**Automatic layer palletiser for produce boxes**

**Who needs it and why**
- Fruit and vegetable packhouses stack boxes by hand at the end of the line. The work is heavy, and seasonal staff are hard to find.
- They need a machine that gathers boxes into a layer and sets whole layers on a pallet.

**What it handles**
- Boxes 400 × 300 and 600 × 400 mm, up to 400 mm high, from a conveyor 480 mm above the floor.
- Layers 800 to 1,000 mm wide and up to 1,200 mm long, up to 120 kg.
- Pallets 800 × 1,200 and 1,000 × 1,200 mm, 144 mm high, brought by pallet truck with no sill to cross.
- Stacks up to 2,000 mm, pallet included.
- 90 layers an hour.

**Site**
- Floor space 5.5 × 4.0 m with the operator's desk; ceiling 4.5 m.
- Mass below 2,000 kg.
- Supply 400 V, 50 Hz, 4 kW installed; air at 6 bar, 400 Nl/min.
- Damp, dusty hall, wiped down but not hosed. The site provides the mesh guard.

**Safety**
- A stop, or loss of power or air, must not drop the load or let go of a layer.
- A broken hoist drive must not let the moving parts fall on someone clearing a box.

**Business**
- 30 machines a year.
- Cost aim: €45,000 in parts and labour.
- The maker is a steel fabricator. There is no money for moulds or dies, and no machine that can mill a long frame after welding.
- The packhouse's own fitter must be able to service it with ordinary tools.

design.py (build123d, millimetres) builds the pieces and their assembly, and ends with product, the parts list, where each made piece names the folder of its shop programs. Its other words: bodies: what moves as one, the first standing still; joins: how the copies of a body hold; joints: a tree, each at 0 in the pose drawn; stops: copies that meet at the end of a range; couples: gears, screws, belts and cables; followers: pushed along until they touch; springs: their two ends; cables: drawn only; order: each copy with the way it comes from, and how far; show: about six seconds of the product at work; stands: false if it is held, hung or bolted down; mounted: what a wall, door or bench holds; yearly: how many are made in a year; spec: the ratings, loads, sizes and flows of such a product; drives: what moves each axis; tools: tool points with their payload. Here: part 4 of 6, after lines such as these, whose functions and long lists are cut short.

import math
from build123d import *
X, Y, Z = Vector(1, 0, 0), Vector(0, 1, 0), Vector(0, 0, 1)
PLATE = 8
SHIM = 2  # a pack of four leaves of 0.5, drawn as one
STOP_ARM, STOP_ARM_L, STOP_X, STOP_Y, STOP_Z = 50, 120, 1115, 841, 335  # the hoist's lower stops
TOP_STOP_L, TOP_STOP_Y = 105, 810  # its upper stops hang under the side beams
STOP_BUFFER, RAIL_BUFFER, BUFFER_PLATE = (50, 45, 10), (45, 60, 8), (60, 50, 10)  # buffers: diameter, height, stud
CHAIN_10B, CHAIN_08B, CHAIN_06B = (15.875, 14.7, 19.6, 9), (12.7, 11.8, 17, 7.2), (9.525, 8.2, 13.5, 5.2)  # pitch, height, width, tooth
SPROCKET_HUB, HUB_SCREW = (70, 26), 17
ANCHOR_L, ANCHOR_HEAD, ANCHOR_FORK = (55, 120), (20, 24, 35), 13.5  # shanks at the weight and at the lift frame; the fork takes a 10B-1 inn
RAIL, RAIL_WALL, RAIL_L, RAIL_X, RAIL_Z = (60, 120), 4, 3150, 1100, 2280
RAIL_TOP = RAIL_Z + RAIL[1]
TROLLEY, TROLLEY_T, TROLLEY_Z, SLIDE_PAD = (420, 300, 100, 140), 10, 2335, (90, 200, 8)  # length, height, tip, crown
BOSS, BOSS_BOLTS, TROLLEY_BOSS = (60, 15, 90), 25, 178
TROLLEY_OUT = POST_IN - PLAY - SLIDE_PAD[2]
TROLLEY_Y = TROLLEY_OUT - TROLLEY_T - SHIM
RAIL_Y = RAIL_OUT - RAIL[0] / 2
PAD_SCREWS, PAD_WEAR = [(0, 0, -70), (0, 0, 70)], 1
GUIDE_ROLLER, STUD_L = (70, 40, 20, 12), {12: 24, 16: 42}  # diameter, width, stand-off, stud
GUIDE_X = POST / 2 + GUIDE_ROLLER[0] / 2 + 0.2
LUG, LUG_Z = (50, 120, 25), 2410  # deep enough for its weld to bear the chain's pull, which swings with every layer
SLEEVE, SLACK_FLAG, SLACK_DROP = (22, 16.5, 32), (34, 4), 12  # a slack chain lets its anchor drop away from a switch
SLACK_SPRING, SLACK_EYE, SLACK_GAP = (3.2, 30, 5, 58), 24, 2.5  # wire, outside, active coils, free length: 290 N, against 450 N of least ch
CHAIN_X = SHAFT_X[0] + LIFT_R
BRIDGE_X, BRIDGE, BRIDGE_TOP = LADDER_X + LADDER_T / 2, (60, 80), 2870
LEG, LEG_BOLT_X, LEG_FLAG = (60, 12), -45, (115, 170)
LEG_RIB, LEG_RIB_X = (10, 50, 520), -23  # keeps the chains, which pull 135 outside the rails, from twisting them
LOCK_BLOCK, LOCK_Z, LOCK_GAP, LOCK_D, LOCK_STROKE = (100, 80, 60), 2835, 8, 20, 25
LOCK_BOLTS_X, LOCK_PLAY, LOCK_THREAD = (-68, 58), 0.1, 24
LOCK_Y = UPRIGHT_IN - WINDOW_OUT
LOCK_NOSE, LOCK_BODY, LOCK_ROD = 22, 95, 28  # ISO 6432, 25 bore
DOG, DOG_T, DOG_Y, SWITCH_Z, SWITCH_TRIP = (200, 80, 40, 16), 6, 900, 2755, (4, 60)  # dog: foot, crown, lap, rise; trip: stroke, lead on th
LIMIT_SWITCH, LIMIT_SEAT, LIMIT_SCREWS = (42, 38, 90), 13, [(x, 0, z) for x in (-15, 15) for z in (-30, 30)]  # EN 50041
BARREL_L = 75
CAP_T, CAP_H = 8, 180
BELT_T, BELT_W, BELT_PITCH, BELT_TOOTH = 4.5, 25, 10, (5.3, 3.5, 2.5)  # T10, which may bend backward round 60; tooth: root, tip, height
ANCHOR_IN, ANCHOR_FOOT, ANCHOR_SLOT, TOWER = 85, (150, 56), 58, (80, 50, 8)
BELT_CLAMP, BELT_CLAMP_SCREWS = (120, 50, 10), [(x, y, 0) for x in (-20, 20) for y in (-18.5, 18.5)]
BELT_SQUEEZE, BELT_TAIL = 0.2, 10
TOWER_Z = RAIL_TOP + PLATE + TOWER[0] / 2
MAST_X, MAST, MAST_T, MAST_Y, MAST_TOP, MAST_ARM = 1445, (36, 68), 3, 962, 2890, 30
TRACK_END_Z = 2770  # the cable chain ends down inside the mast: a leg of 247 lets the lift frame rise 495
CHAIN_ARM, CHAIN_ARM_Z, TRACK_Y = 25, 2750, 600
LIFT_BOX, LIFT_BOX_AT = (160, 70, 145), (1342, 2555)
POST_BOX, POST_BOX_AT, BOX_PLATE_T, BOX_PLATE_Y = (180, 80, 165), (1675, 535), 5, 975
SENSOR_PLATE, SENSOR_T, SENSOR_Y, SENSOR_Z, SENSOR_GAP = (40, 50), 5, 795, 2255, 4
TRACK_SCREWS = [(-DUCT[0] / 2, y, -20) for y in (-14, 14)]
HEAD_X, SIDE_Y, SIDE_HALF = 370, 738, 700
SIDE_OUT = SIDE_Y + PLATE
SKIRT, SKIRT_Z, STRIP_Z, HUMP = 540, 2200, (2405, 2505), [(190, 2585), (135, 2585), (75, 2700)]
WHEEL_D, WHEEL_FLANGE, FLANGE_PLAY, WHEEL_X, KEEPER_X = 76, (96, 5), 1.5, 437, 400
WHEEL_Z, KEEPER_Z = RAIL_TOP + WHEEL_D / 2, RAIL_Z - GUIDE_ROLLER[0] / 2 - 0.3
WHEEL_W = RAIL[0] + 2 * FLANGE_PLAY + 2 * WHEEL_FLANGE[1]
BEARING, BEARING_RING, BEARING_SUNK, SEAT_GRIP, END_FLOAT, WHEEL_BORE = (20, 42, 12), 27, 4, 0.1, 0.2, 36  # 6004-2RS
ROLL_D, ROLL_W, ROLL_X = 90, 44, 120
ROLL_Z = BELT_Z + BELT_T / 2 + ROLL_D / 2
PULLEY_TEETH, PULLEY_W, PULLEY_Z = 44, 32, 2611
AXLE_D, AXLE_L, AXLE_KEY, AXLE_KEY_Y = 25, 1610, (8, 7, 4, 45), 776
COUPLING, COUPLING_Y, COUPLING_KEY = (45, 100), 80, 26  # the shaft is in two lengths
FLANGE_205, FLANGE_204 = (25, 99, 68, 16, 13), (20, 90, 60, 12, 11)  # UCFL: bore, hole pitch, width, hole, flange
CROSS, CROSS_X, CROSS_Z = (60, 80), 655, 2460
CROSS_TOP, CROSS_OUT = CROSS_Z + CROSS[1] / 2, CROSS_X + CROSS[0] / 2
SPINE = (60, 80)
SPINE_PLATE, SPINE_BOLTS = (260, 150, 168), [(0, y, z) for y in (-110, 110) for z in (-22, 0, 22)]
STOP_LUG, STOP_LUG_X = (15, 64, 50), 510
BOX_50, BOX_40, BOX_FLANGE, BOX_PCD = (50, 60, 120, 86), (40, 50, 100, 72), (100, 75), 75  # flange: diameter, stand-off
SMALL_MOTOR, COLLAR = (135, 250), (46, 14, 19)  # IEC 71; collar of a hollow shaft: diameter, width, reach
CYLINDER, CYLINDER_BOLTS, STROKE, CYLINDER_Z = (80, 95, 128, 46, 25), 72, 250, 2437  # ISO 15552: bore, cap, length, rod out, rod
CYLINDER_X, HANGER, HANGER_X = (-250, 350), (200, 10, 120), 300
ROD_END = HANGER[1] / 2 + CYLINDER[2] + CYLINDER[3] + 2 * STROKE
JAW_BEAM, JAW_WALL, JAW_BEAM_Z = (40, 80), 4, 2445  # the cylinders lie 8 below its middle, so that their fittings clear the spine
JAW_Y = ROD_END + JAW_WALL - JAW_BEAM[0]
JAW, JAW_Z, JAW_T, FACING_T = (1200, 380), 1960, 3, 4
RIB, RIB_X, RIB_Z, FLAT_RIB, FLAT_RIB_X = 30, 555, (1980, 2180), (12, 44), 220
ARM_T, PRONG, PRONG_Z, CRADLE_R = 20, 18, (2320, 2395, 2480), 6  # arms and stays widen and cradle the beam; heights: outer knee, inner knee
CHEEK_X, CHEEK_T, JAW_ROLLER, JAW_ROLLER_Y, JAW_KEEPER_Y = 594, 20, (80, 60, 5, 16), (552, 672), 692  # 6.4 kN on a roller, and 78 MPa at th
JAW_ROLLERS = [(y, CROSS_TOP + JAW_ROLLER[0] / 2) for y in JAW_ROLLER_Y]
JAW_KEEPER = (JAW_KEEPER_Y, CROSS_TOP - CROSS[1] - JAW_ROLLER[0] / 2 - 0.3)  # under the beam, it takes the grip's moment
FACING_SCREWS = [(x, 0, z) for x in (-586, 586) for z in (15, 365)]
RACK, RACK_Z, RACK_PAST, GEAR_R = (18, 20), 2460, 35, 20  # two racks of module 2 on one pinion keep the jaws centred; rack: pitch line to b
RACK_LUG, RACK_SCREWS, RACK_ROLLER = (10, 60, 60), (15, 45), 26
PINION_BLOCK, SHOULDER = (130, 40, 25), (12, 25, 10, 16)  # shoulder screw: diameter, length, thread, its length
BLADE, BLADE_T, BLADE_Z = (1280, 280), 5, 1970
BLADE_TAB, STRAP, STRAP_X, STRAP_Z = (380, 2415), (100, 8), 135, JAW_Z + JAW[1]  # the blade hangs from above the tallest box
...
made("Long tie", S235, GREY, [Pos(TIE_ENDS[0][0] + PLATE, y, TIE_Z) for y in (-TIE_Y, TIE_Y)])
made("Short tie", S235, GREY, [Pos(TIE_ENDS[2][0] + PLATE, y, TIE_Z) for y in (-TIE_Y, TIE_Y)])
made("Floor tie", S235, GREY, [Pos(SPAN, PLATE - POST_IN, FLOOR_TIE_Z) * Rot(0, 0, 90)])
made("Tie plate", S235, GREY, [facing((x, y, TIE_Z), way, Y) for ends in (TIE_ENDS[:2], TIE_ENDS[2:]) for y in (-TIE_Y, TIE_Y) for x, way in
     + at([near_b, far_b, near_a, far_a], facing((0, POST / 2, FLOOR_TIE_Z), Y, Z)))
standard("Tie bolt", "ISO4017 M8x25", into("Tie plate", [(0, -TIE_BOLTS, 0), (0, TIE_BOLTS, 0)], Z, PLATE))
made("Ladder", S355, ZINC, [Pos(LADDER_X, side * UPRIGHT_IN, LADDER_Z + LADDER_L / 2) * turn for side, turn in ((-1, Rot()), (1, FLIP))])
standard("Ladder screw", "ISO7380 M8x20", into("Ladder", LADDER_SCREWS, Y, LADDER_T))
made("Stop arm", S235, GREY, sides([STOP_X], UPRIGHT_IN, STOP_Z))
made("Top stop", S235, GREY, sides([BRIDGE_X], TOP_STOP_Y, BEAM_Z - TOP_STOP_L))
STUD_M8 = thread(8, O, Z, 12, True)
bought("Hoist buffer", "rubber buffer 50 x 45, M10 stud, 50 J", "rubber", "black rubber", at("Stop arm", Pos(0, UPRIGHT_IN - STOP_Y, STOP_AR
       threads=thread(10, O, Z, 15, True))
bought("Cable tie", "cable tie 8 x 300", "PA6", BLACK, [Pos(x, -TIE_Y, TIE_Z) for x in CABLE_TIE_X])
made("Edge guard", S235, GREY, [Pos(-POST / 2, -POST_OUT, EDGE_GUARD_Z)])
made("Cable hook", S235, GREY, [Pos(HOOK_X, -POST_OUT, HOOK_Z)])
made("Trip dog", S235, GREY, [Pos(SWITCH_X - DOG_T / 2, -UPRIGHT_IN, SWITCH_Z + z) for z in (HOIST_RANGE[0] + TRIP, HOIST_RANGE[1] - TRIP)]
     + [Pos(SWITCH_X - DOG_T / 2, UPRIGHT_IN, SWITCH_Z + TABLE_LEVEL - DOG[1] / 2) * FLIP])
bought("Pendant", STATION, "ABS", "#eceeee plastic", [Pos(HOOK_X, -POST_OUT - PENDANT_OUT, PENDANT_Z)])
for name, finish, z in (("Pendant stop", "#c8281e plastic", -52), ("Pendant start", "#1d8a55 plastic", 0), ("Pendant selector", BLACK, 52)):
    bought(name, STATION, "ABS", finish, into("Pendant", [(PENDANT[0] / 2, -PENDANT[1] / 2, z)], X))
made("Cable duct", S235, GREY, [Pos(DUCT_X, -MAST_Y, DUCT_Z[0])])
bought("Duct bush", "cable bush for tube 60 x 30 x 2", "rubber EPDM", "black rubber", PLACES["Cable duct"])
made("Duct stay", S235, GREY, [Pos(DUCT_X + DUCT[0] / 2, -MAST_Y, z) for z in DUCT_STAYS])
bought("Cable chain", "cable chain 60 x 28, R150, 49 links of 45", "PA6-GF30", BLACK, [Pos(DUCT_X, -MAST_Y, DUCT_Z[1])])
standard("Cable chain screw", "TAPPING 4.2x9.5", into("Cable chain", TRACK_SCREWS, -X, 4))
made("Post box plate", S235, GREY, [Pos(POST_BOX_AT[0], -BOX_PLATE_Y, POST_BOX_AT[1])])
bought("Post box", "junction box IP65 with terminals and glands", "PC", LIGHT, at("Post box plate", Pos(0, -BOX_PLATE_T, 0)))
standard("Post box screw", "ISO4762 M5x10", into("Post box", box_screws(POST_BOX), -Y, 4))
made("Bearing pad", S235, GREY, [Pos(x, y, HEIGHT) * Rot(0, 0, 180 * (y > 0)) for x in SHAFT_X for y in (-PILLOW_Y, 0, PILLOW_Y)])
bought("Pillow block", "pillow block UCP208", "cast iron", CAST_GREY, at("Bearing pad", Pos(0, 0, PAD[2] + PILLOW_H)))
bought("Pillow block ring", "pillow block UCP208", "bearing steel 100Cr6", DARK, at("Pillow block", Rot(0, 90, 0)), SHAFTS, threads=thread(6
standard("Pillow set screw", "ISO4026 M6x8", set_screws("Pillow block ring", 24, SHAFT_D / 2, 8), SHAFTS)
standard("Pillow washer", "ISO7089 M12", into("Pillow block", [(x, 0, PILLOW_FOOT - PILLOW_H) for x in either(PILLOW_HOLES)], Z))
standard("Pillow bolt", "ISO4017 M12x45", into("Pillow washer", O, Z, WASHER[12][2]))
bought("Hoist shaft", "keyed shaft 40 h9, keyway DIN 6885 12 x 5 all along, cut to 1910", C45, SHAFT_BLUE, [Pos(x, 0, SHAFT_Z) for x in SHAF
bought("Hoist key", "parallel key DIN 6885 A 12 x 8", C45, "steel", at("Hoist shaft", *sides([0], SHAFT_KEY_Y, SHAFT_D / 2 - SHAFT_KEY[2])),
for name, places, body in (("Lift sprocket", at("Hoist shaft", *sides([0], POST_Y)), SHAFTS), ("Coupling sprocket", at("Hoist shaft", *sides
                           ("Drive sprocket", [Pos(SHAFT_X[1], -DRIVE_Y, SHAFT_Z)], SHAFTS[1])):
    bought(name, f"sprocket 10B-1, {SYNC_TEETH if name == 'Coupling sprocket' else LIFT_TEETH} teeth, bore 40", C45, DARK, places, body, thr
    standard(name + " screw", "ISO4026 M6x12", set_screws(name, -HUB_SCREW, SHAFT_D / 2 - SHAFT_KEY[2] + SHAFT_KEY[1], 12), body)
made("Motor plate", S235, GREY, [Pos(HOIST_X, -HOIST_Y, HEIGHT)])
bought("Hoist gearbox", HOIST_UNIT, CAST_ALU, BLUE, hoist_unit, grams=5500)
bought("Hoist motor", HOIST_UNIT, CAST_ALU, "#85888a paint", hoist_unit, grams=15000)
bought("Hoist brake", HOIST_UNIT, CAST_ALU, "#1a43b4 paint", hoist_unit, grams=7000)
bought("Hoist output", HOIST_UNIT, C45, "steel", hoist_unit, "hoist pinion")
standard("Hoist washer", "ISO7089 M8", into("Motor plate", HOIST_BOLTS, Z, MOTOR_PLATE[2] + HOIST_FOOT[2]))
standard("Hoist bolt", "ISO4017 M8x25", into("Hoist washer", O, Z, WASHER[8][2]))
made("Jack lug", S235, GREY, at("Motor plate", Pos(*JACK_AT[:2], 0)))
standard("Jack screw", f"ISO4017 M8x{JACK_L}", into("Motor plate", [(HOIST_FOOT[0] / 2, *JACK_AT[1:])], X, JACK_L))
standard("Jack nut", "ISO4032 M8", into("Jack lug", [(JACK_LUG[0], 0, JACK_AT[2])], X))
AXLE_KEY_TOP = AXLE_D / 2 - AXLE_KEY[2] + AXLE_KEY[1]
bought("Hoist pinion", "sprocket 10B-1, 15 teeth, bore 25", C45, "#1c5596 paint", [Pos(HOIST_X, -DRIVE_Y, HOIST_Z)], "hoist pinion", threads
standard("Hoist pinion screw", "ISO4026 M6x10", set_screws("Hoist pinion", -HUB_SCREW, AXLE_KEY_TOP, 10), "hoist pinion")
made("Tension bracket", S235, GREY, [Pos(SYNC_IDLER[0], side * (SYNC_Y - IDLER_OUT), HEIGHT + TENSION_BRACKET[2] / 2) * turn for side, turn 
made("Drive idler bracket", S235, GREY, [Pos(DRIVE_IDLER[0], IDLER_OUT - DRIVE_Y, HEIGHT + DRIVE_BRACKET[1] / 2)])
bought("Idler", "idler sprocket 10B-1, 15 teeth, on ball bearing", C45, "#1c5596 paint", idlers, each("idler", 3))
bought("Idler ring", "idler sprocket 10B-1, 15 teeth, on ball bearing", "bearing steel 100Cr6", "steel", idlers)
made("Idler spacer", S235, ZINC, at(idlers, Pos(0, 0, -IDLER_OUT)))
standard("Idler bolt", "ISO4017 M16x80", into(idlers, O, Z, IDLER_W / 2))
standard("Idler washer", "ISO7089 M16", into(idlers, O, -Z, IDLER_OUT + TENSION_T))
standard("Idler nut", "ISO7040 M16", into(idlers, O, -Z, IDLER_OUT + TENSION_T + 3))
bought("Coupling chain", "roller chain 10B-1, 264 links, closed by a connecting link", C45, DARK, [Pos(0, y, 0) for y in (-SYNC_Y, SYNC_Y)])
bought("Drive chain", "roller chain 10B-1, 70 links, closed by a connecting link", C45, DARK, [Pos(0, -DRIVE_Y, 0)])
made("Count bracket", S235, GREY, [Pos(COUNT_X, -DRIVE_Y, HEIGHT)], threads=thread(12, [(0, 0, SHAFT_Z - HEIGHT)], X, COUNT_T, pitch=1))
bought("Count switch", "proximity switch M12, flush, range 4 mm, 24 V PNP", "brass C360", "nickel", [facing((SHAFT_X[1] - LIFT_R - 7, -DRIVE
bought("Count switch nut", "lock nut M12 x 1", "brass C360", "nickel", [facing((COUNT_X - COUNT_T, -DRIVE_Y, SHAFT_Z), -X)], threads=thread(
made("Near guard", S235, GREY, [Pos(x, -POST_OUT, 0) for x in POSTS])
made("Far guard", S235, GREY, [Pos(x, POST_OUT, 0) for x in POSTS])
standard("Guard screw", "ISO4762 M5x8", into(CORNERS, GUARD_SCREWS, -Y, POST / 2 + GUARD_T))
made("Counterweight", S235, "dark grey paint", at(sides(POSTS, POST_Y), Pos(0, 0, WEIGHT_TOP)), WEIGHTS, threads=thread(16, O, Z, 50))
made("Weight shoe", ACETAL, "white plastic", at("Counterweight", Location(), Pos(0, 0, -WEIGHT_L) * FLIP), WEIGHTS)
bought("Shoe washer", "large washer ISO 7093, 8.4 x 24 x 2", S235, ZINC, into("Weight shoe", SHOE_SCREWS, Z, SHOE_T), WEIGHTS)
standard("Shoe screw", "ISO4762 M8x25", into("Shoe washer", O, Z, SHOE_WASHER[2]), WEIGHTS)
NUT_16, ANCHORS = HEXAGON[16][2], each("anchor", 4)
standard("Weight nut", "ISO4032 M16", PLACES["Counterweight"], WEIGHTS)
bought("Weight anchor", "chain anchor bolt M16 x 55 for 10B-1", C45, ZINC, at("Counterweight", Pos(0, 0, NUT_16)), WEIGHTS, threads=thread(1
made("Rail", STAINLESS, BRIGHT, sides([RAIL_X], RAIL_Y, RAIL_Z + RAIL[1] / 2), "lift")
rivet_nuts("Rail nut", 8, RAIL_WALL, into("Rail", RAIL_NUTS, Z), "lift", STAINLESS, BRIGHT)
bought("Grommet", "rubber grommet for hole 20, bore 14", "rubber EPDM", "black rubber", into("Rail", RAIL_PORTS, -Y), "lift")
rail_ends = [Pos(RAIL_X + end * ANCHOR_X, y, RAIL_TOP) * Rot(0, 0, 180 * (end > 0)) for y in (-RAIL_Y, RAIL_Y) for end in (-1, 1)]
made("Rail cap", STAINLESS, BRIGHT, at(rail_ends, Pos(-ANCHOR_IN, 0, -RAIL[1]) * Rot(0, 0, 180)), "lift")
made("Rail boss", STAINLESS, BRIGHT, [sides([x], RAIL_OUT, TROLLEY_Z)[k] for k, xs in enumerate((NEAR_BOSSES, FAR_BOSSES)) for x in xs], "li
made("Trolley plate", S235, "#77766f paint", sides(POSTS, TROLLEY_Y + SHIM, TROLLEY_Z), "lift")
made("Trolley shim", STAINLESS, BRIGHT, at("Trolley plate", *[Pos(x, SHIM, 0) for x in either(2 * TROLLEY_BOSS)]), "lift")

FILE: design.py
standard("Trolley bolt", "ISO4017 M12x25", into("Trolley plate", shifted(BOSS_HOLES, -TROLLEY_BOSS) + shifted(BOSS_HOLES, TROLLEY_BOSS), -Y, TROLLEY_T), "lift")
made("Slide pad", ACETAL, BLACK, at("Trolley plate", Pos(0, -TROLLEY_T, 0)), "lift")
standard("Slide pad screw", "ISO10642 M6x16", into("Slide pad", PAD_SCREWS, -Y, SLIDE_PAD[2] - PAD_WEAR), "lift")
made("Chain lug", S235, "#77766f paint", sides([x + CHAIN_X for x in POSTS], TROLLEY_OUT, LUG_Z), "lift", threads=thread(12, [LUG_SWITCH], -Z, LUG[2], pitch=1))
lug_holes, SEAT_DROP = at("Chain lug", Pos(LUG_HOLE)), SLEEVE[2] + SLACK_FLAG[1]
made("Anchor sleeve", C45, ZINC, at(lug_holes, Pos(0, 0, -SLEEVE[2])), ANCHORS)
made("Slack spring", "spring steel", DARK, PLACES["Anchor sleeve"], "lift")
made("Slack flag", S235, ZINC, at(lug_holes, Pos(0, 0, -SEAT_DROP)), ANCHORS)
standard("Anchor lock nut", "ISO4032 M16", into(lug_holes, O, -Z, SEAT_DROP + NUT_16), ANCHORS)
standard("Anchor nut", "ISO4032 M16", into(lug_holes, O, -Z, SEAT_DROP), ANCHORS)
bought("Chain anchor", "chain anchor bolt M16 x 120 for 10B-1", C45, ZINC, at(lug_holes, Pos(0, 0, LUG[2] + SLACK_DROP)), ANCHORS, threads=thread(16, [(0, 0, -45)], Z, ANCHOR_L[1] - 45, True))
bought("Slack switch", "proximity switch M12, flush, range 4 mm, 24 V PNP", "brass C360", "nickel", into("Chain lug", [LUG_SWITCH], Z, SLACK_GAP - SLEEVE[2]), "lift", grams=35,
       threads=thread(12, O, -Z, BARREL_L, True, 1))
bought("Slack switch nut", "lock nut M12 x 1", "brass C360", "nickel", into("Chain lug", [LUG_SWITCH], Z, LUG[2]), "lift", threads=thread(12, O, -Z, 4, pitch=1))


def track_rollers(name, what, finish, places, body, plate, stud=GUIDE_ROLLER[3], tyre="TPU"):
    bought(name + " stud", what, C45, DARK, places, body, threads=thread(stud, O, Z, STUD_L[stud], True))
    bought(name, what, tyre, finish, places, each(name.lower(), len(places)))
    standard(name + " nut", f"ISO7040 M{stud}", into(places, O, -Z, plate), body)


ORANGE_ROLLER = "polyurethane track roller 70 x 40 on ball bearings, M12 stud"
track_rollers("Guide roller", ORANGE_ROLLER, "#b8573a plastic", into("Trolley plate", [(-GUIDE_X, 0, 0), (GUIDE_X, 0, 0)], -Y, TROLLEY_T), "lift", TROLLEY_T)
made("Bridge leg", S235, GREY, [Pos(BRIDGE_X, y, 0) for y in (-TROLLEY_Y, TROLLEY_Y + LEG[1])], "lift", threads=thread(18, [LEG_SWITCH], Y, LEG[1], pitch=1))
made("Leg rib", S235, GREY, sides([BRIDGE_X + LEG_RIB_X], TROLLEY_Y + LEG[1], RAIL_Z), "lift")
made("Bridge beam", S235, GREY, [Pos(BRIDGE_X, 0, BRIDGE_TOP - BRIDGE[1] / 2)], "lift")
made("Buffer plate", S235, GREY, sides([STOP_X], STOP_Y, RAIL_Z - BUFFER_PLATE[2]) + sides([BRIDGE_X], TOP_STOP_Y, BRIDGE_TOP), "lift")
standard("Bridge bolt", "ISO4017 M12x25", into(sides([BRIDGE_X + LEG_BOLT_X], TROLLEY_Y, TROLLEY_Z), BOSS_HOLES, -Y, LEG[1]), "lift")
LOCKS, LOCK_UNIT = ["near lock", "far lock"], "air cylinder ISO 6432 25 x 25, spring extended, with a reed switch at each end"
made("Lock block", S235, ZINC, [Pos(BRIDGE_X - LOCK_GAP, side * LOCK_Y, LOCK_Z) * turn for side, turn in ((-1, Rot()), (1, FLIP))], "lift",
     threads=thread(22, [(-LOCK_BLOCK[0], 0, 0)], -X, LOCK_NOSE + 3, pitch=1.5))
standard("Lock block bolt", "ISO4017 M16x35", into("Lock block", [(x, LOCK_Y - TROLLEY_Y, 0) for x in LOCK_BOLTS_X], Y), "lift")
made("Lock bolt", "alloy steel 42CrMo4", DARK, into("Lock block", O, X, -LOCK_L), LOCKS, threads=thread(10, O, -Z, LOCK_THREAD, pitch=1.25))
bought("Lock cylinder", LOCK_UNIT, "aluminium 6061-T6", "aluminium", into("Lock block", O, X, -LOCK_BLOCK[0]), "lift", threads=thread(22, O, -Z, LOCK_NOSE, True, 1.5))
bought("Lock piston", LOCK_UNIT, STAINLESS, BRIGHT, PLACES["Lock cylinder"], LOCKS, threads=thread(10, [(0, 0, LOCK_ROD)], -Z, 20, True, 1.25))
bought("Lock reeds", LOCK_UNIT, "PA6-GF30", BLACK, at("Lock block", facing((-LOCK_BLOCK[0], 0, 0), X, Y)), "lift")
bought("Lock valve", "solenoid valve 3/2, 24 V 2 W", "PA6-GF30", BLACK, [Pos(BRIDGE_X, 0, BRIDGE_TOP)], "lift")
rivet_nuts("Bridge nut", 5, 3, into("Bridge beam", BRIDGE_NUTS, Z), "lift")
standard("Lock valve screw", "ISO4762 M5x35", into("Lock valve", [(0, y, 22) for y in either(40)], Z), "lift")
made("Anchor foot", S235, ZINC, rail_ends, "lift")
made("Anchor tower", S235, ZINC, at(rail_ends, Pos(0, 0, TOWER_Z - RAIL_TOP)), "lift")
standard("Anchor foot bolt", "ISO4017 M8x25", into(rail_ends, [(-ANCHOR_SLOT, 0, PLATE), (ANCHOR_SLOT, 0, PLATE)], Z), "lift")
standard("Tension screw", "ISO4017 M8x70", into("Anchor tower", O, -X, ANCHOR_IN + CAP_T), "lift")
bought("Rail buffer", "rubber buffer 45 x 60, M8 stud", "rubber", "black rubber", into("Anchor tower", O, X, TOWER[0] / 2), "lift", threads=STUD_M8)
bought("Belt clamp", "toothed clamp plate for belt 25 T10", "aluminium 6061-T6", "aluminium", at("Anchor tower", Pos(0, 0, TOWER[0] / 2 + BELT_CLAMP[2])), "lift")
bought("Belt end", "toothed belt 25 T10, polyurethane with steel cords, open length", "TPU", "white plastic", PLACES["Belt clamp"], "lift")
made("Belt cap", S235, ZINC, at("Belt clamp", Pos(0, 0, BELT_T - BELT_TOOTH[2] - BELT_SQUEEZE)), "lift")
standard("Belt clamp screw", "ISO4762 M6x30", into("Belt cap", BELT_CLAMP_SCREWS, Z, PLATE), "lift")
made("Mast", S235, ZINC, [Pos(MAST_X, -MAST_Y, RAIL_Z)], "lift")
made("Mast foot", S235, ZINC, [Pos(MAST_X, -TROLLEY_Y, TROLLEY_Z)], "lift")
made("Mast arm", S235, ZINC, at("Mast foot", Pos(0, -PLATE, 0)), "lift")
standard("Mast bolt", "ISO4017 M12x20", into("Mast foot", BOSS_HOLES, -Y, PLATE), "lift")
made("Track arm", S235, ZINC, [Pos(MAST_X, MAST[1] / 2 - MAST_Y, CHAIN_ARM_Z)], "lift")
bought("Cable chain end", "end bracket for cable chain 60 x 28", "PA6-GF30", BLACK, [Pos(MAST_X, -MAST_Y, TRACK_END_Z)], "lift")
standard("Cable chain end screw", "ISO7380 M4x8", into("Cable chain end", TRACK_SCREWS, X, 4), "lift")
made("Lift box plate", S235, ZINC, [Pos(LIFT_BOX_AT[0], MAST[1] / 2 - MAST_Y - 10, LIFT_BOX_AT[1])], "lift")
bought("Lift box", "junction box IP65 with terminals and glands, small", "PC", LIGHT, at("Lift box plate", Pos(0, -BOX_PLATE_T, 0)), "lift")
standard("Lift box screw", "ISO4762 M5x10", into("Lift box", box_screws(LIFT_BOX), -Y, 4), "lift")
SENSOR_AT = [(0, 0, SENSOR_Z - RAIL_Z)]
made("Sensor plate", STAINLESS, BRIGHT, [Pos(x, -SENSOR_Y, RAIL_Z) for x in STATION_X], "lift", threads=thread(18, SENSOR_AT, Y, SENSOR_T, pitch=1))
PROXIMITY, BARREL, SENSOR_IN = "proximity switch M18, range 8, 24 V PNP", thread(18, O, -Z, BARREL_L, True, 1), SENSOR_Y - SIDE_OUT - PLATE - SENSOR_GAP
switches = [  # each with its nut's distance from its face: table station, pallet station, table level
    *[(place, SENSOR_IN + SENSOR_T) for place in into("Sensor plate", SENSOR_AT, -Y, -SENSOR_IN)], (facing((SWITCH_X, DOG_Y - 3, SWITCH_Z), -Y), DOG_Y - 3 - TROLLEY_Y)]
bought("Proximity switch", PROXIMITY, "brass C360", "nickel", [place for place, _ in switches], "lift", grams=80, threads=BARREL)
bought("Switch nut", "lock nut M18 x 1", "brass C360", "nickel", [place * Pos(0, 0, z) for place, z in switches], "lift", threads=thread(18, O, -Z, 4, pitch=1))
LIMIT_UNIT = "limit switch EN 50041, 24 V, 2 NC, with sprung plunger"
made("Switch shim", STAINLESS, BRIGHT, [Pos(SWITCH_X, -TROLLEY_Y - LEG[1], SWITCH_Z)], "lift")
bought("Limit switch", LIMIT_UNIT, "PA6-GF30 V0", "#30333a plastic", at("Switch shim", Pos(0, -SHIM, 0)), "lift")
bought("Limit plunger", LIMIT_UNIT, STAINLESS, BRIGHT, PLACES["Limit switch"], "limit plunger")
standard("Limit switch screw", "ISO4762 M5x25", into("Limit switch", LIMIT_SCREWS, -Y, LIMIT_SEAT), "lift")

# Head
HEAD = sides([HEAD_X])
made("Side plate", S235, GREY, sides([HEAD_X], SIDE_Y), "head")
made("Cross beam", S235, GREY, at(HEAD, Pos(-CROSS_X, 0, CROSS_Z)), "head")
made("Stop lug", S235, GREY, at("Side plate", *[Pos(side * (STOP_LUG_X - STOP_LUG[0] / 2), -PLATE, TOWER_Z) for side in (-1, 1)]), "head")
made("Station flag", S235, GREY, [Pos(HEAD_X, -SIDE_OUT - PLATE / 2, 0) * Rot(0, 0, turn) for turn in (0, 180)], "head")
made("Spine", S235, ZINC, [Pos(HEAD_X, 0, CROSS_TOP + SPINE[1] / 2)], "head")
made("Spine plate", S235, ZINC, at(HEAD, Pos(-CROSS_OUT, 0, CROSS_Z)), "head")
rivet_nuts("Cross beam nut", 8, 4, into("Spine plate", SPINE_BOLTS, -X), "head")
standard("Spine bolt", "ISO4017 M8x25", into("Spine plate", SPINE_BOLTS, -X, PLATE), "head")
made("Cylinder hanger", S235, ZINC, at(HEAD, Pos(-HANGER_X, 0, CYLINDER_Z)), "head")
made("Torque plate", S235, ZINC, [Pos(HEAD_X, -SPINE[0] / 2, PULLEY_Z)], "head")
made("Blade strap", S235, ZINC, [Pos(HEAD_X + x, BLADE_T / 2, 0) for x in (-STRAP_X, STRAP_X)], "head")
made("Blade", "PP", "#17181b plastic", HEAD[:1], "head")
made("Blade clamp", S235, ZINC, at("Blade strap", Pos(0, -BLADE_T, 0)), "head")
standard("Blade screw", "ISO4017 M6x16", into("Blade clamp", BLADE_SCREWS, -Y, BLADE_CLAMP[2]), "head")


def running_wheels(name, finish, x, z, wide):
    """Four wheels, each on two ball bearings and an axle that is nutted to a side plate."""
    axles, bodies, collar = into("Side plate", [(-x, 0, z), (x, 0, z)], -Y, PLATE), each(name.lower(), 4), axle_collar(wide)
    end = collar + wide - 2 * BEARING_SUNK
    seats = at(axles, Pos(0, 0, collar + BEARING[2]) * FLIP, Pos(0, 0, end - BEARING[2]))
    made(name, ACETAL, finish, at(axles, Pos(0, 0, collar - BEARING_SUNK)), bodies)
    made(name + " axle", C45, ZINC, axles, "head")
    standard(name + " inner ring", "BEARING 6004", seats, "head")
    standard(name + " outer ring", "BEARING 6004", seats, bodies)
    standard(name + " nut", "ISO7040 M12", into(axles, O, -Z, PLATE), "head")
    standard(name + " screw", "ISO7380 M8x16", into(axles, O, Z, end + END_FLOAT + 3), "head")
    return into(axles, O, Z, end + END_FLOAT)


made("Axle washer", S235, DARK, running_wheels("Wheel", "white plastic", WHEEL_X, WHEEL_Z, WHEEL_W) + running_wheels("Belt roller", "#c9c9c6 plastic", ROLL_X, ROLL_Z, ROLL_W), "head")
track_rollers("Keeper", ORANGE_ROLLER, "#b8573a plastic", into("Side plate", [(-KEEPER_X, 0, KEEPER_Z), (KEEPER_X, 0, KEEPER_Z)], -Y, PLATE), "head", PLATE)


def flange_bearings(name, size, what, places, body, shaft, bolt):
    bought(name, what, "cast iron", CAST_GREY, places, body)
    bought(name + " ring", what, "bearing steel 100Cr6", DARK, places, shaft, threads=thread(6, [(0, 17, size[0] / 2 + 7)], Z, 7))
    standard(name + " set screw", "ISO4026 M6x8", set_screws(places, 17, size[0] / 2, 8), shaft)
    standard(name + " washer", f"ISO7089 M{bolt[0]}", into(places, flange_holes(size), Y, size[4] - FLANGE_STAND), body)
    standard(name + " bolt", f"ISO4017 M{bolt[0]}x{bolt[1]}", into(name + " washer", O, Z, WASHER[bolt[0]][2]), body)


def flanged_gearmotor(name, what, place, body, plate, screws=4):
    bought(name + " gearbox", what, CAST_ALU, BLUE, [place], body, threads=thread(6, shifted(flange_screws(), y=-BOX_FLANGE[1]), -Y, 14))
    bought(name + " motor", what, CAST_ALU, "#2757c9 paint" if body == "lifter" else "aluminium", [place], body, grams=7000)
    standard(name + " gearbox screw", "ISO7380 M6x20" if plate > 6 else "ISO7380 M6x16", into([place], flange_screws()[:screws], -Y, BOX_FLANGE[1] + plate), body)


made("Traverse shaft", C45, SHAFT_BLUE, [Pos(HEAD_X, 0, PULLEY_Z)], "traverse shaft")
made("Far traverse shaft", C45, SHAFT_BLUE, at("Traverse shaft", Rot(0, 0, 180)), "traverse shaft")

bought("Shaft coupling", "rigid shaft coupling, bore 25, with keyway", C45, SHAFT_BLUE, at("Traverse shaft", Pos(0, COUPLING_Y, 0)), "traverse shaft",
       threads=hub_thread(COUPLING[0], AXLE_D, -COUPLING_KEY) + hub_thread(COUPLING[0], AXLE_D, COUPLING_KEY))
flange_bearings("Traverse bearing", FLANGE_205, "flange bearing UCFL205", sides([HEAD_X], SIDE_Y - FLANGE_STAND, PULLEY_Z), "head", "traverse shaft", (12, 40))
standard("Traverse bearing nut", "ISO7040 M12", into("Traverse bearing", flange_holes(FLANGE_205), -Y, FLANGE_STAND + PLATE), "head")
TRAVERSE_UNIT = "worm geared motor 400 V 0.55 kW, 15:1, hollow shaft, with spring brake"
flanged_gearmotor("Traverse", TRAVERSE_UNIT, Pos(HEAD_X, -TRAVERSE_BOX_Y, PULLEY_Z) * Rot(0, 0, 180), "head", PLATE, 3)
bought("Traverse output", TRAVERSE_UNIT, C45, "steel", PLACES["Traverse gearbox"], "traverse shaft", threads=hub_thread(COLLAR[0], AXLE_D - 1, collar_screw(BOX_50)))
standard("Traverse output screw", "ISO4026 M6x8", set_screws("Traverse output", collar_screw(BOX_50), AXLE_KEY_TOP, 8), "traverse shaft")
bought("Traverse key", "parallel key DIN 6885 A 8 x 7", C45, "steel",
       [place * Pos(0, y, AXLE_D / 2 - AXLE_KEY[2]) for place, keyways in zip(PLACES["Traverse shaft"] + PLACES["Far traverse shaft"], (NEAR_KEYWAYS, FAR_KEYWAYS)) for y, _ in keyways], "traverse shaft")
standard("Coupling screw", "ISO4026 M6x8", [place for y in either(2 * COUPLING_KEY) for place in set_screws("Shaft coupling", y, AXLE_KEY_TOP, 8)], "traverse shaft")
bought("Pulley", "toothed pulley 25 T10, 44 teeth, bore 25", "aluminium 6061-T6", "#d9dadb paint", sides([HEAD_X], RAIL_Y, PULLEY_Z), "traverse shaft", threads=thread(6, [(0, 25, 27.5)], Z, 11))
standard("Pulley screw", "ISO4026 M6x12", set_screws("Pulley", 25, AXLE_KEY_TOP, 12), "traverse shaft")
JAWS, CLAMP_UNIT = ["near jaw", "far jaw"], "air cylinder ISO 15552 80 x 250, with reed switches and pilot-operated check valves"
bought("Clamp cylinder", CLAMP_UNIT, "aluminium 6061-T6", "aluminium", at(HEAD, *[Pos(x, -HANGER[1] / 2, CYLINDER_Z) for x in CYLINDER_X]), "head", grams=3200,
       threads=thread(10, cylinder_screws(), Y, 18))
bought("Clamp piston", CLAMP_UNIT, C45, "chrome", PLACES["Clamp cylinder"], JAWS, grams=1900, threads=thread(20, [(0, HANGER[1] / 2 - ROD_END, 0)], Y, 40, True, 1.5))
standard("Cylinder screw", "ISO4762 M10x25", into("Clamp cylinder", cylinder_screws(), Y, HANGER[1]), "head")
bought("Rod nut", "thin nut M20 x 1.5", S235, ZINC, into(HEAD, [(x, 0, CYLINDER_Z) for x in CYLINDER_X], -Y, ROD_END + JAW_WALL), JAWS, threads=thread(20, O, -Z, 10, pitch=1.5))
made("Jaw beam", S235, ZINC, at(HEAD, Pos(0, -JAW_Y - JAW_BEAM[0] / 2, JAW_BEAM_Z)), JAWS)
made("Jaw cheek", S235, ZINC, at(HEAD, *[Pos(x, 0, 0) for x in either(2 * CHEEK_X + CHEEK_T)]), JAWS)
made("Jaw sheet", S235, ZINC, at(HEAD, Pos(0, -JAW_Y, JAW_Z)), JAWS)
made("Grip facing", "rubber NBR", "#12301f rubber", at("Jaw sheet", Pos(0, JAW_T, 0)), JAWS)
standard("Facing screw", "ISO7380 M4x8", into("Grip facing", FACING_SCREWS, Y, FACING_T), JAWS)
RIB_Y = -JAW_Y - RIB / 2
made("Jaw rib", S235, ZINC, at(HEAD, *[facing((ARM_T / 2 - RIB_X, RIB_Y, z), X, -Y) for z in RIB_Z]), JAWS)
made("Jaw arm", S235, ZINC, at(HEAD, *[Pos(x, -JAW_Y, 0) for x in (-RIB_X, RIB_X)]), JAWS)
made("Jaw strut", S235, ZINC, at(HEAD, Pos(0, RIB_Y, RIB_Z[0] + RIB / 2) * Rot(0, 0, -90)), JAWS)
made("Jaw stay", S235, ZINC, at(HEAD, *[Pos(x, -JAW_Y, 0) for x in (-FLAT_RIB_X, FLAT_RIB_X)]), JAWS)
for name, rim, finish, spots in (("Jaw roller", "flanged", "#33558f plastic", JAW_ROLLERS), ("Jaw keeper", "plain", "#6d7074 plastic", [JAW_KEEPER])):
    track_rollers(name, f"{rim} cast polyamide track roller 80 x 60 on ball bearings, M16 stud, 10 kN", finish,
                  at(HEAD, *[facing((side * (CHEEK_X + CHEEK_T), -y, z), X * side) for side in (-1, 1) for y, z in spots]), JAWS, CHEEK_T, JAW_ROLLER[3], "PA6")
RACK_SET = "rack set module 2: two racks 20 x 20 and a pinion of 20 teeth with bronze bush"
made("Rack lug", S235, ZINC, at(HEAD, Pos(GEAR_R + RACK[0], -JAW_Y, RACK_Z)), JAWS)
bought("Rack", RACK_SET, C45, DARK, PLACES["Rack lug"], JAWS, threads=thread(8, RACK_HOLES, X, 13))
standard("Rack screw", "ISO4017 M8x20", into("Rack lug", RACK_HOLES, X, RACK_LUG[0]), JAWS)
made("Pinion block", S235, ZINC, [Pos(HEAD_X, 0, CROSS_TOP)], "head")
bought("Shoulder screw", "shoulder screw ISO 7379, 12 x 25, M10", C45, DARK, into("Pinion block", SHOULDERS, -Z), "head", threads=thread(SHOULDER[2], O, Z, SHOULDER[3], True))
bought("Centring pinion", RACK_SET, C45, DARK, PLACES["Shoulder screw"][:1], "centring pinion")
made("Rack roller", ACETAL, BLACK, at(PLACES["Shoulder screw"][1:], Pos(0, 0, END_FLOAT)), each("rack roller", 2))
made("Track tray", SHEET, ZINC, [Pos(HEAD_X + TRAY_X[0], -TRACK_Y, TRAY_Z)], "head")
made("Tray stay", S235, ZINC, [Pos(HEAD_X + x, -SIDE_Y, 0) for x in TRAY_STAY_X], "head")
standard("Tray screw", "ISO7380 M6x12", into("Tray stay", TRAY_SCREWS, Y, TRAY_STAY[1]), "head")
made("Eye plate", S235, GREY, [Pos(HEAD_X - CROSS_X - 10, 0, CROSS_Z - CROSS[1] / 2)], "head")
bought("Layer photocell", "photocell 24 V PNP, diffuse", "ABS", LIGHT, PLACES["Eye plate"], "head")
standard("Layer photocell screw", "ISO4762 M4x25", into("Eye plate", EYE_SCREWS, -X, 20), "head")
bought("Valve block", "valve 5/2 with two coils 24 V 2 W, regulator, throttle and manifold for four cylinders", "PA6-GF30", "#e4e6e6 plastic", at("Spine", Pos(VALVE_X, 0, SPINE[1] / 2)), "head")
bought("Head box", "sensor distributor 8 x M12, 24 V", "PA6-GF30", "#d9d23a plastic", at("Spine", Pos(HEAD_BOX_X, 0, SPINE[1] / 2)), "head")
rivet_nuts("Spine nut", 5, 4, into("Spine", SPINE_NUTS, Z), "head")
standard("Spine screw", "ISO4762 M5x25", into("Spine nut", O, Z, 14), "head")

stack_eye = Pos(HEAD_X + STACK_EYE_X, HOLDER / 2 - SIDE_Y, SKIRT_Z + HOLDER + 5) * FLIP
EYES = ["frame", "frame", "frame", "head"]
made("Stalk holder", S235, GREY, [Pos(x, y, z) * Rot(0, 0, turn) for x, y, z, turn in STALKS] + [stack_eye], EYES)
made("Stalk arm", S235, GREY, at(PLACES["Stalk holder"][:2], Pos(0, HOLDER / 2, HOLDER / 2)))
made("Stalk", STAINLESS, BRIGHT, [Pos(x, y, STALK_Z) for x, y, _, _ in STALKS] + [stack_eye * Pos(0, 0, -STACK_EYE_UP)], EYES)
bought("Photocell", "photocell 24 V PNP with rod clamp", "ABS", BLACK, [place * Pos(0, 0, STALK_L) * Rot(0, 0, turn) for place, turn in zip(PLACES["Stalk"], (180, 0, 0, 180))], EYES,
       threads=thread(6, [(0, -STALK_D, -14)], -Y, 9))
standard("Holder screw", "ISO4026 M6x10", into("Stalk holder", [(0, 0, HOLDER / 2)], X, STALK_D / 2 + 10), EYES)
standard("Photocell screw", "ISO4026 M6x10", into("Photocell", [(0, 0, -14)], -Y, STALK_D / 2 + 10), EYES)

# Table
TABLE_GREY = "#837f77 paint"
made("Near table tube", S235, TABLE_GREY, [Pos(TABLE_X[0], -TUBE_Y, TUBE_Z)])
made("Far table tube", S235, TABLE_GREY, [Pos(TABLE_X[0], TUBE_Y, TUBE_Z)])
made("Infeed tube", S235, TABLE_GREY, [Pos(TABLE_X[1], INFEED_Y, TUBE_Z)])
made("Table cross tube", S235, TABLE_GREY, [Pos(x, 0, TUBE_Z) for x in (RAM_X[0], TABLE_X[1] - TUBE[0] / 2, TABLE_X[0] + TUBE[0] / 2)])
made("Infeed cross tube", S235, TABLE_GREY, [Pos(x, 0, TUBE_Z) for x in (RAM_X[1], INFEED_END - TUBE[0] / 2)])
made("Table leg", S235, TABLE_GREY, [Pos(x, y, LEG_Z) for x, y in LEGS])
bought("Levelling foot", "levelling foot 90, M16, with two holes in its base", S235, ZINC, [Pos(x, y, 0) for x, y in LEGS], threads=thread(16, [(0, 0, LEVELLER[1])], Z, LEVELLER[1] - 26, True))
standard("Levelling nut", "ISO4032 M16", into("Table leg", O, -Z))
made("Drive channel", S235, TABLE_GREY, [Pos(TABLE_X[0], 0, 0)])
made("Entry channel", S235, TABLE_GREY, [Pos(TABLE_X[1], 0, 0)])
made("Fence", S235, ZINC, PLACES["Drive channel"])
made("Chain keeper", S235, ZINC, [Pos(TABLE_X[0] + CHANNEL_T + ROW_X[0], 0, FENCE_Z[1])])
standard("Fence screw", "ISO7380 M5x8", into("Fence", FENCE_SCREWS, -X, FENCE_T))
made("Side guide", S235, TABLE_GREY, [Pos(SIDE_GUIDE_X[0], SIDE_GUIDE_Y[0] + SIDE_GUIDE[0] / 2, SIDE_GUIDE_Z + SIDE_GUIDE[1] / 2)])
made("Guide stay", S235, TABLE_GREY, [Pos(x, STAY_Y, 0) for x in GUIDE_STAY_X])
made("Guide arm", S235, TABLE_GREY, [Pos(x, SIDE_GUIDE_Y[0] + SIDE_GUIDE[0], SIDE_GUIDE_Z) for x in GUIDE_STAY_X])
standard("Guide bolt", "ISO4017 M8x30", into("Guide arm", [(0, GUIDE_BOLT, 0)], Z, GUIDE_ARM[2]))
standard("Guide washer", "ISO7089 M8", into("Guide arm", [(0, GUIDE_BOLT, 0)], -Z, GUIDE_STAY[1]))
standard("Guide nut", "ISO7040 M8", into("Guide washer", O, Z, WASHER[8][2]))
made("Outrigger", S235, TABLE_GREY, [Pos(INFEED_END, 0, 0)])
WEB_X, ROLLER_UNIT = TABLE_X[0] + CHANNEL_T, "conveyor roller 50 x 1.5, zinc plated, on ball bearings, double sprocket 06B 14 teeth"
bought("Roller spindle", ROLLER_UNIT, S235, "steel", [facing((WEB_X, y, ROLLER_Z), X, Y) for y in ROLLER_Y], threads=thread(8, O, -Z, 18) + thread(8, [(0, 0, SPINDLE_L)], Z, 18))
bought("Table roller", ROLLER_UNIT, S235, ZINC, PLACES["Roller spindle"], each("table roller", ROLLERS))
standard("Spindle screw", "ISO7380 M8x20", into("Drive channel", spindle_holes(), -X) + into("Entry channel", spindle_holes(), X))
drive_at = [Pos(WEB_X, ROLLER_DRIVE_Y, ROLLER_DRIVE_Z)]
made("Drive pillar", S235, ZINC, into(drive_at, PILLARS, X))
made("Drive plate", S235, ZINC, at(drive_at, Pos(PILLAR[1], 0, 0)))
standard("Pillar bolt", "ISO4017 M8x20", into(drive_at, PILLARS, X, PILLAR[1] + DRIVE_PLATE_T) + into(drive_at, PILLARS, -X, CHANNEL_T))
ROLLER_DRIVE = "worm geared motor 400 V 0.37 kW, 15:1, solid shaft"
flanged_gearmotor("Roller", ROLLER_DRIVE, drive_at[0] * Pos(PILLAR[1] + DRIVE_PLATE_T + BOX_FLANGE[1], 0, 0) * Rot(0, 0, 90) * FLIP, "frame", DRIVE_PLATE_T)
bought("Roller output", ROLLER_DRIVE, C45, "steel", PLACES["Roller gearbox"], "roller pinion")
ROW_KEY_TOP = ROW_SHAFT_D / 2 - ROW_KEY[2] + ROW_KEY[1]
bought("Roller pinion", "sprocket 06B-1, 17 teeth, bore 20", C45, DARK, at("Roller gearbox", Pos(0, -DRIVE_REACH, 0) * Rot(0, 0, 180)), "roller pinion", threads=hub_thread(38, ROW_SHAFT_D - 2))
standard("Roller pinion screw", "ISO4026 M6x6", set_screws("Roller pinion", -HUB_SCREW, ROW_KEY_TOP, 6), "roller pinion")
ROLLER_WHEELS = [(y, ROLLER_Z, pitch_radius(CHAIN_06B, ROLLER_TEETH)) for y in reversed(ROLLER_Y)]
PINION_WHEELS = [(ROLLER_DRIVE_Y, ROLLER_DRIVE_Z, pitch_radius(CHAIN_06B, DRIVE_TEETH)), (ROLLER_DRIVE_Y, *ROLLER_WHEELS[0][1:])]
RETURN_WHEELS, RETURN_UNIT = [(y, z, ROLLER_WHEELS[0][2]) for _, y, z in RETURN_AT], "idler sprocket 06B-1, 14 teeth, on ball bearing"
bought("Return idler", RETURN_UNIT, C45, DARK, into("Drive channel", RETURN_AT, X, CHANNEL_T + ROW_X[0]), each("return idler", 2))
bought("Return idler ring", RETURN_UNIT, "bearing steel 100Cr6", "steel", PLACES["Return idler"])
standard("Return idler bolt", "ISO4017 M8x40", into("Drive channel", RETURN_AT, -X))
standard("Return idler nut", "ISO7040 M8", into("Return idler", O, Z, ROW_X[0]))
bought("Table chain", "roller chain 06B-1, 260 links, closed by a connecting link", C45, DARK, [Pos(WEB_X + ROW_X[0], 0, 0) * Rot(0, 0, 90)])
bought("Pinion chain", "roller chain 06B-1, 36 links, closed by a connecting link", C45, DARK, [Pos(WEB_X + ROW_X[1], 0, 0) * Rot(0, 0, 90)])
RAM_UNIT = "guided compact air cylinder 50 x 25"
bought("Ram", RAM_UNIT, "aluminium 6061-T6", "aluminium", [Pos(x, STRAND_MID, TUBE_Z + TUBE[1] / 2) for x in RAM_X])
bought("Ram plate", RAM_UNIT, C45, "steel", PLACES["Ram"], "lifter", threads=thread(8, shifted(BAR_SCREWS, z=RAM[2]), Z, 12))
rivet_nuts("Ram nut", 6, 3, into("Ram", RAM_SCREWS, Z))
standard("Ram screw", "ISO4762 M6x25", into("Ram", RAM_SCREWS, Z, 10))
made("Lift bar", S235, TABLE_GREY, at("Ram", Pos(0, 0, RAM[2])), "lifter")
standard("Lift bar bolt", "ISO4017 M8x20", into("Lift bar", BAR_SCREWS, Z, LIFT_BAR[1]), "lifter")
made("Strand beam", S235, TABLE_GREY, [Pos(STRAND_X, y, STRAND_Z + STRAND[1] / 2) for y in STRAND_Y], "lifter")
made("Chain guide", "HDPE", "#1f9a78 plastic", at("Strand beam", Pos(0, 0, STRAND[1] / 2)), "lifter")
rivet_nuts("Strand nut", 5, 3, into("Chain guide", GUIDE_SCREWS, Z), "lifter")
standard("Chain guide screw", "ISO10642 M5x20", into("Chain guide", GUIDE_SCREWS, Z, CHAIN_GUIDE[1] - CHAIN_GUIDE[3]), "lifter")
tails = [Pos(ROW_X_ENDS[0], y, ROW_Z) for y in STRAND_Y]

made("Strand fork", S235, TABLE_GREY, at(tails, *[Pos(0, y, 0) for y in either(STRAND[0] + FORK_T)]), "lifter")
bought("Row idler", "idler sprocket 08B-1, 25 teeth, on ball bearing", C45, DARK, into(tails, O, Y), each("row idler", 2))
bought("Row idler ring", "idler sprocket 08B-1, 25 teeth, on ball bearing", "bearing steel 100Cr6", "steel", PLACES["Row idler"], "lifter")
made("Row axle", S235, ZINC, into(tails, O, Y, -ROW_AXLE[1] / 2), "lifter")
standard("Row axle screw", "ISO7380 M6x12", [place for way in (-Y, Y) for place in into(tails, O, way, STRAND[0] / 2 + FORK_T)], "lifter")
made("Strand end plate", S235, TABLE_GREY, [Pos(ROW_X_ENDS[1], STRAND_Y[0] - (STRAND[0] + END_PLATE_T) / 2, ROW_Z)], "lifter")
made("Strand bearing plate", S235, TABLE_GREY, [Pos(ROW_X_ENDS[1], STRAND_Y[1] + (STRAND[0] + BEARING_PLATE_T) / 2, ROW_Z)], "lifter")
made("Row shaft", C45, "steel", [Pos(ROW_X_ENDS[1], STRAND_MID, ROW_Z)], "row shaft")
flange_bearings("Row bearing", FLANGE_204, "flange bearing UCFL204", at("Strand bearing plate", Pos(0, BEARING_PLATE_T / 2 + FLANGE_STAND, 0)), "lifter", "row shaft", (10, 25))
ROW_DRIVE = "worm geared motor 400 V 0.37 kW, 20:1, hollow shaft"
flanged_gearmotor("Row", ROW_DRIVE, Pos(ROW_X_ENDS[1], ROW_BOX_Y, ROW_Z) * FLIP, "lifter", END_PLATE_T)
bought("Row output", ROW_DRIVE, C45, "steel", [Pos(ROW_X_ENDS[1], ROW_BOX_Y, ROW_Z) * Rot(0, 0, 180)], "row shaft", threads=hub_thread(COLLAR[0], ROW_SHAFT_D - 2, collar_screw(BOX_40)))
standard("Row output screw", "ISO4026 M6x10", set_screws("Row output", collar_screw(BOX_40), ROW_KEY_TOP, 10), "row shaft")
bought("Row key", "parallel key DIN 6885 A 6 x 6", C45, "steel", [Pos(ROW_X_ENDS[1], y, ROW_Z + ROW_SHAFT_D / 2 - ROW_KEY[2]) for y in ROW_KEY_Y], "row shaft")
bought("Row sprocket", "sprocket 08B-1, 25 teeth, bore 20", C45, DARK, [Pos(ROW_X_ENDS[1], y, ROW_Z) * Rot(0, 0, 180 * (y > STRAND_MID)) for y in STRAND_Y], "row shaft",
       threads=hub_thread(44, ROW_SHAFT_D))
standard("Row sprocket screw", "ISO4026 M6x10", set_screws("Row sprocket", -HUB_SCREW, ROW_KEY_TOP, 10), "row shaft")
ROW_WHEELS = [(x, ROW_Z, ROW_R) for x in ROW_X_ENDS]
bought("Row chain", "roller chain 08B-1, closed by a connecting link", C45, DARK, [Pos(0, y, 0) for y in STRAND_Y], "lifter")
bought("Table box", "junction box IP65 with terminals and glands, flat", "PC", LIGHT, [Pos(TABLE_X[1], *TABLE_BOX_AT) * Rot(0, 0, 90)])
standard("Table box screw", "ISO4762 M5x10", into("Table box", box_screws(TABLE_BOX), -Y, 4))
BOXES = {"Post box": POST_BOX, "Lift box": LIFT_BOX, "Table box": TABLE_BOX}
standard("Bonding screw", "ISO4762 M5x6", [place for box, size in BOXES.items() for place in into(box, [bonding_point(size)], -Y)], ["frame", "lift", "frame"])
bought("Air set", "air filter and regulator G1/2 with lockable shut-off and pressure switch 24 V", "PA6-GF30", "#34363a plastic", [Pos(TABLE_X[1], *AIR_SET_AT)])
bought("Dump valve", "safety exhaust valve G1/2, two monitored channels 24 V 2 W, with lifter valve 3/2", "PA6-GF30", "#34363a plastic", [Pos(TABLE_X[1], *DUMP_AT)], grams=900)
standard("Air set screw", "ISO4762 M5x10", into(PLACES["Air set"] + PLACES["Dump valve"], AIR_SCREWS, X, 4))

# Operator's desk. Screws that pass through its walls are set with thread sealant, and the plugs and grilles come with gaskets
desk = [Pos(*DESK_AT, 0)]
lid = at(desk, LID_FRAME * Pos(0, 0, DESK_T))
for name in ("Desk shell", "Desk front", "Desk floor"):
    made(name, SHEET, PALE, desk)
made("Desk lid", SHEET, "#f1f3f3 paint", desk)
made("Plinth front", S235, "#3d4041 paint", at(desk, *[Pos(0, PLINTH_Y, 0) * place for place in sides([0], PLINTH[1] / 2)]))
made("Plinth side", S235, "#3d4041 paint", at(desk, *[Pos(x, PLINTH_Y, 0) for x in either(PLINTH[0] - PLINTH_T)]))
standard("Plinth nut", "CLINCH M6", into(desk, PLINTH_SCREWS, -Z, PLINTH_T))
standard("Plinth screw", "ISO7380 M6x12", into(desk, PLINTH_SCREWS, Z, DESK_T))
standard("Lid nut", "CLINCH M5", into(desk, LID_SCREWS[:2], -Y, DESK_T) + into(desk, LID_SCREWS[2:], Y, DESK_T))
bought("Lid seal", "self-adhesive foam strip 10 x 3", "foam", "black rubber", at(desk, *[LID_FRAME * Pos(x, 0, 0) for x in either(DESK[0] - 6)]))
standard("Lid screw", "ISO7380 M5x8", into(desk, LID_SCREWS[:2], Y, DESK_T))
bought("Lid lock", "wing screw M5 x 8", "PA6-GF30", BLACK, at(desk, *[facing(Vector(p) - Y * DESK_T, -Y, X) for p in LID_SCREWS[2:]]), threads=thread(5, O, Z, 8, True))
made("Desk door", SHEET, PALE, at(desk, Pos(0, FRONT_Y - 1 - DOOR[1], DOOR_Z)), "door")
made("Door rim", SHEET, PALE, at(desk, *[Pos(0, FRONT_Y, DOOR_Z) * Rot(0, turn, 0) for turn in (0, 180)]))
bought("Door seal", "self-adhesive foam strip 16 x 8, closed to a frame", "foam", "black rubber", at("Desk door", Pos(0, DESK_T, 0)), "door")
STUDS = ["frame", "door", "frame"]
standard("Earth stud", "STUD M6x16", into(desk, on_wall(1, [SHELL_STUD]), -X) + into("Desk door", [(DOOR_STUD[0], 0, DOOR_STUD[1])], Y) + into(lid, [(*LID_STUD, 0)], -Z), STUDS)
standard("Earth washer", "ISO7089 M6", into("Earth stud", O, Z, DESK_T), STUDS)
standard("Earth nut", "ISO4032 M6", into("Earth washer", O, Z, WASHER[6][2]), STUDS)
hinges = at(desk, *[Pos(*HINGE_AT, z) for z in HINGE_Z])
bought("Hinge pin", "weld-on lift-off hinge 12 x 60, pin half", S235, PALE, hinges)
bought("Hinge socket", "weld-on lift-off hinge 12 x 60, socket half", S235, PALE, hinges, "door")
BARREL_22, CAMS = thread(22, O, Z, 16, True, 1.5), each("door lock", 2)
door_locks = at("Desk door", *[facing((x, 0, z), -Y, X) for x, z in DOOR_LOCKS])
bought("Lock housing", "quarter-turn cam lock with friction spring", "zinc", BLACK, door_locks, "door", threads=BARREL_22)
bought("Lock knob", "quarter-turn cam lock with friction spring", "zinc", BLACK, door_locks, CAMS, threads=thread(6, [(0, 0, -CAM_Z)], -Z, 12))
bought("Lock cam", "cam 45 for quarter-turn lock", S235, ZINC, at(door_locks, Pos(0, 0, -CAM_Z) * FLIP), CAMS)
standard("Lock cam screw", "ISO4017 M6x12", into("Lock cam", O, Z, 3), CAMS)
bought("Isolator", "isolator 400 V 25 A, lockable", "PA6-GF30 V0", BLACK, at("Desk door", facing((ISOLATOR_AT[0], 0, ISOLATOR_AT[1]), -Y, X)), "door", threads=BARREL_22)
bought("Selector", "selector switch 22 mm, 24 V", "PA6-GF30 V0", BLACK, at(lid, *[Pos(*spot) for spot in SELECTORS]), threads=BARREL_22)
bought("Key switch", "key switch 22 mm, spring return, 2 NO, 24 V", "PA6-GF30 V0", BLACK, at(lid, Pos(*KEY_SWITCH)), threads=BARREL_22)
bought("Push button", "push button 22 mm, 24 V", "PA6-GF30 V0", LIGHT, at(lid, *[Pos(*spot) for spot in BUTTONS]), threads=BARREL_22)
bought("Stop button", "emergency stop button 22 mm, 2 NC, 24 V", "PA6-GF30 V0", "#d0303a plastic", at(lid, Pos(*STOP_BUTTON)), threads=BARREL_22)
RING_22 = thread(22, O, -Z, 6, pitch=1.5)
bought("Door ring nut", "ring nut M22 x 1.5", "zinc", "steel", into(door_locks + PLACES["Isolator"], O, -Z, DESK_T), "door", threads=RING_22)
bought("Lid ring nut", "ring nut M22 x 1.5", "zinc", "steel", into(PLACES["Selector"] + PLACES["Key switch"] + PLACES["Push button"] + PLACES["Stop button"], O, -Z, DESK_T), threads=RING_22)
bought("Terminal", "text terminal with function keys, 24 V 5 W", "PC-ABS V0", "#b4b9bf plastic", at(lid, Pos(*TERMINAL_AT)), grams=450,
       threads=thread(4, [(x - TERMINAL_AT[0], y - TERMINAL_AT[1], 0) for x, y in TERMINAL_SCREWS], -Z, 7.5))
standard("Terminal screw", "ISO7380 M4x8", into(lid, [(*spot, 0) for spot in TERMINAL_SCREWS], -Z, DESK_T))
grilles = at(desk, *[facing(on_wall(side, [VENT_AT[side]])[0], X * side, Y * side) for side in (-1, 1)])
bought("Vent", "filter grille 125", "ABS V0", "#c2c6c4 plastic", grilles[:1])
bought("Filter fan", "filter fan 125, 24 V 4 W, 55 m3/h", "ABS V0", "#c2c6c4 plastic", grilles[1:], grams=300)
standard("Vent screw", "TAPPING 4.2x13", into(grilles, [(*spot, 6) for spot in wall_screws((0, 0), VENT_SCREWS)], Z))
bought("Plug", "rectangular connector 46 poles 500 V 16 A, keyed, with hood", CAST_ALU, "#8f9695 paint", at(desk, *[facing(p, -X, -Y) for p in on_wall(-1, PLUG_AT)]), grams=450)
standard("Plug screw", "TAPPING 4.2x13", into("Plug", [(*spot, 4) for spot in wall_screws((0, 0), PLUG_SCREWS)], Z))
bought("Gland", "cable gland M20 x 1.5", "PA6", "#8f9695 plastic", into(desk, on_wall(-1, GLAND_AT), -X), threads=thread(20, O, Z, 10, True, 1.5))
bought("Gland nut", "lock nut M20 x 1.5", "PA6", "#8f9695 plastic", into("Gland", O, -Z, DESK_T), threads=thread(20, O, -Z, 6, pitch=1.5))
TOWER_UNIT = "signal tower 24 V 6 W, green, red and buzzer"
bought("Beacon base", TOWER_UNIT, "PC", "#e2e4e4 plastic", at(desk, Pos(DESK[0] / 2, BEACON_AT[0], 0)), grams=250)
for k, (name, finish) in enumerate((("Green lamp", "#0f7a3c plastic"), ("Red lamp", "#7a1020 plastic"), ("Buzzer", "#e2e4e4 plastic"))):
    bought(name, TOWER_UNIT, "PC", finish, at("Beacon base", Pos(BEACON_OUT, 0, BEACON_Z + k * BEACON_TIER)), grams=90 * (1 + k // 2))
standard("Beacon screw", "TAPPING 4.2x13", into(desk, on_wall(1, BEACON_SCREWS), X, 4))
made("Standoff", S235, PALE, into(desk, shifted(BACK_PLATE_SCREWS, z=BACK_PLATE_Z), -Y, DESK_T))
made("Back plate", "galvanised steel DX51D", ZINC, at(desk, Pos(0, -DESK_T - STANDOFF, 0)))
standard("Back plate screw", "ISO4762 M6x12", into("Standoff", O, Z, STANDOFF + BACK_PLATE_T))
rivet_nuts("Back plate nut", 5, BACK_PLATE_T, into("Back plate", BACK_PLATE_NUTS, -Y))
bought("DIN rail", "DIN rail 35 x 7.5", "galvanised steel DX51D", ZINC, at("Back plate", *[Pos(0, -BACK_PLATE_T, z) for z in DIN_Z]))
standard("DIN rail screw", "ISO7380 M5x12", into("DIN rail", DIN_SCREWS, -Y, 1))
DIN_DEVICES = {  # what it is, rail, places along it, size, grams, colour
    "PLC": ("PLC 24 V 10 W, 40 inputs, 16 outputs", 0, [-85], (150, 90, 80), 550, "#4a4f55 plastic"),
    "Power supply": ("power supply 400 V to 24 V 5 A", 0, [45], (60, 110, 110), 650, LIGHT),
    "Safety relay": ("safety relay 24 V, two channels, three contacts that open at once and two after 0.5 s", 0, [120], (45, 100, 110), 300, "#e3c619 plastic"),
    "Contactor": ("contactor 400 V 9 A, coil 24 V", 1, [-140, -90], (45, 78, 90), 330, "#30333a plastic"),
    "Starter": ("direct starter 400 V with overload trip 1.1 A, coil 24 V", 1, [-40, 10], (45, 90, 100), 420, "#30333a plastic"),
    "Motor breaker": ("motor circuit breaker 400 V 10 A", 1, [80, 130], (45, 90, 85), 280, LIGHT),
    "Terminal strip": ("terminal strip, 27 blocks of three decks, 800 V 24 A", 2, [0], (300, 50, 48), 420, "#9a9c98 plastic")}
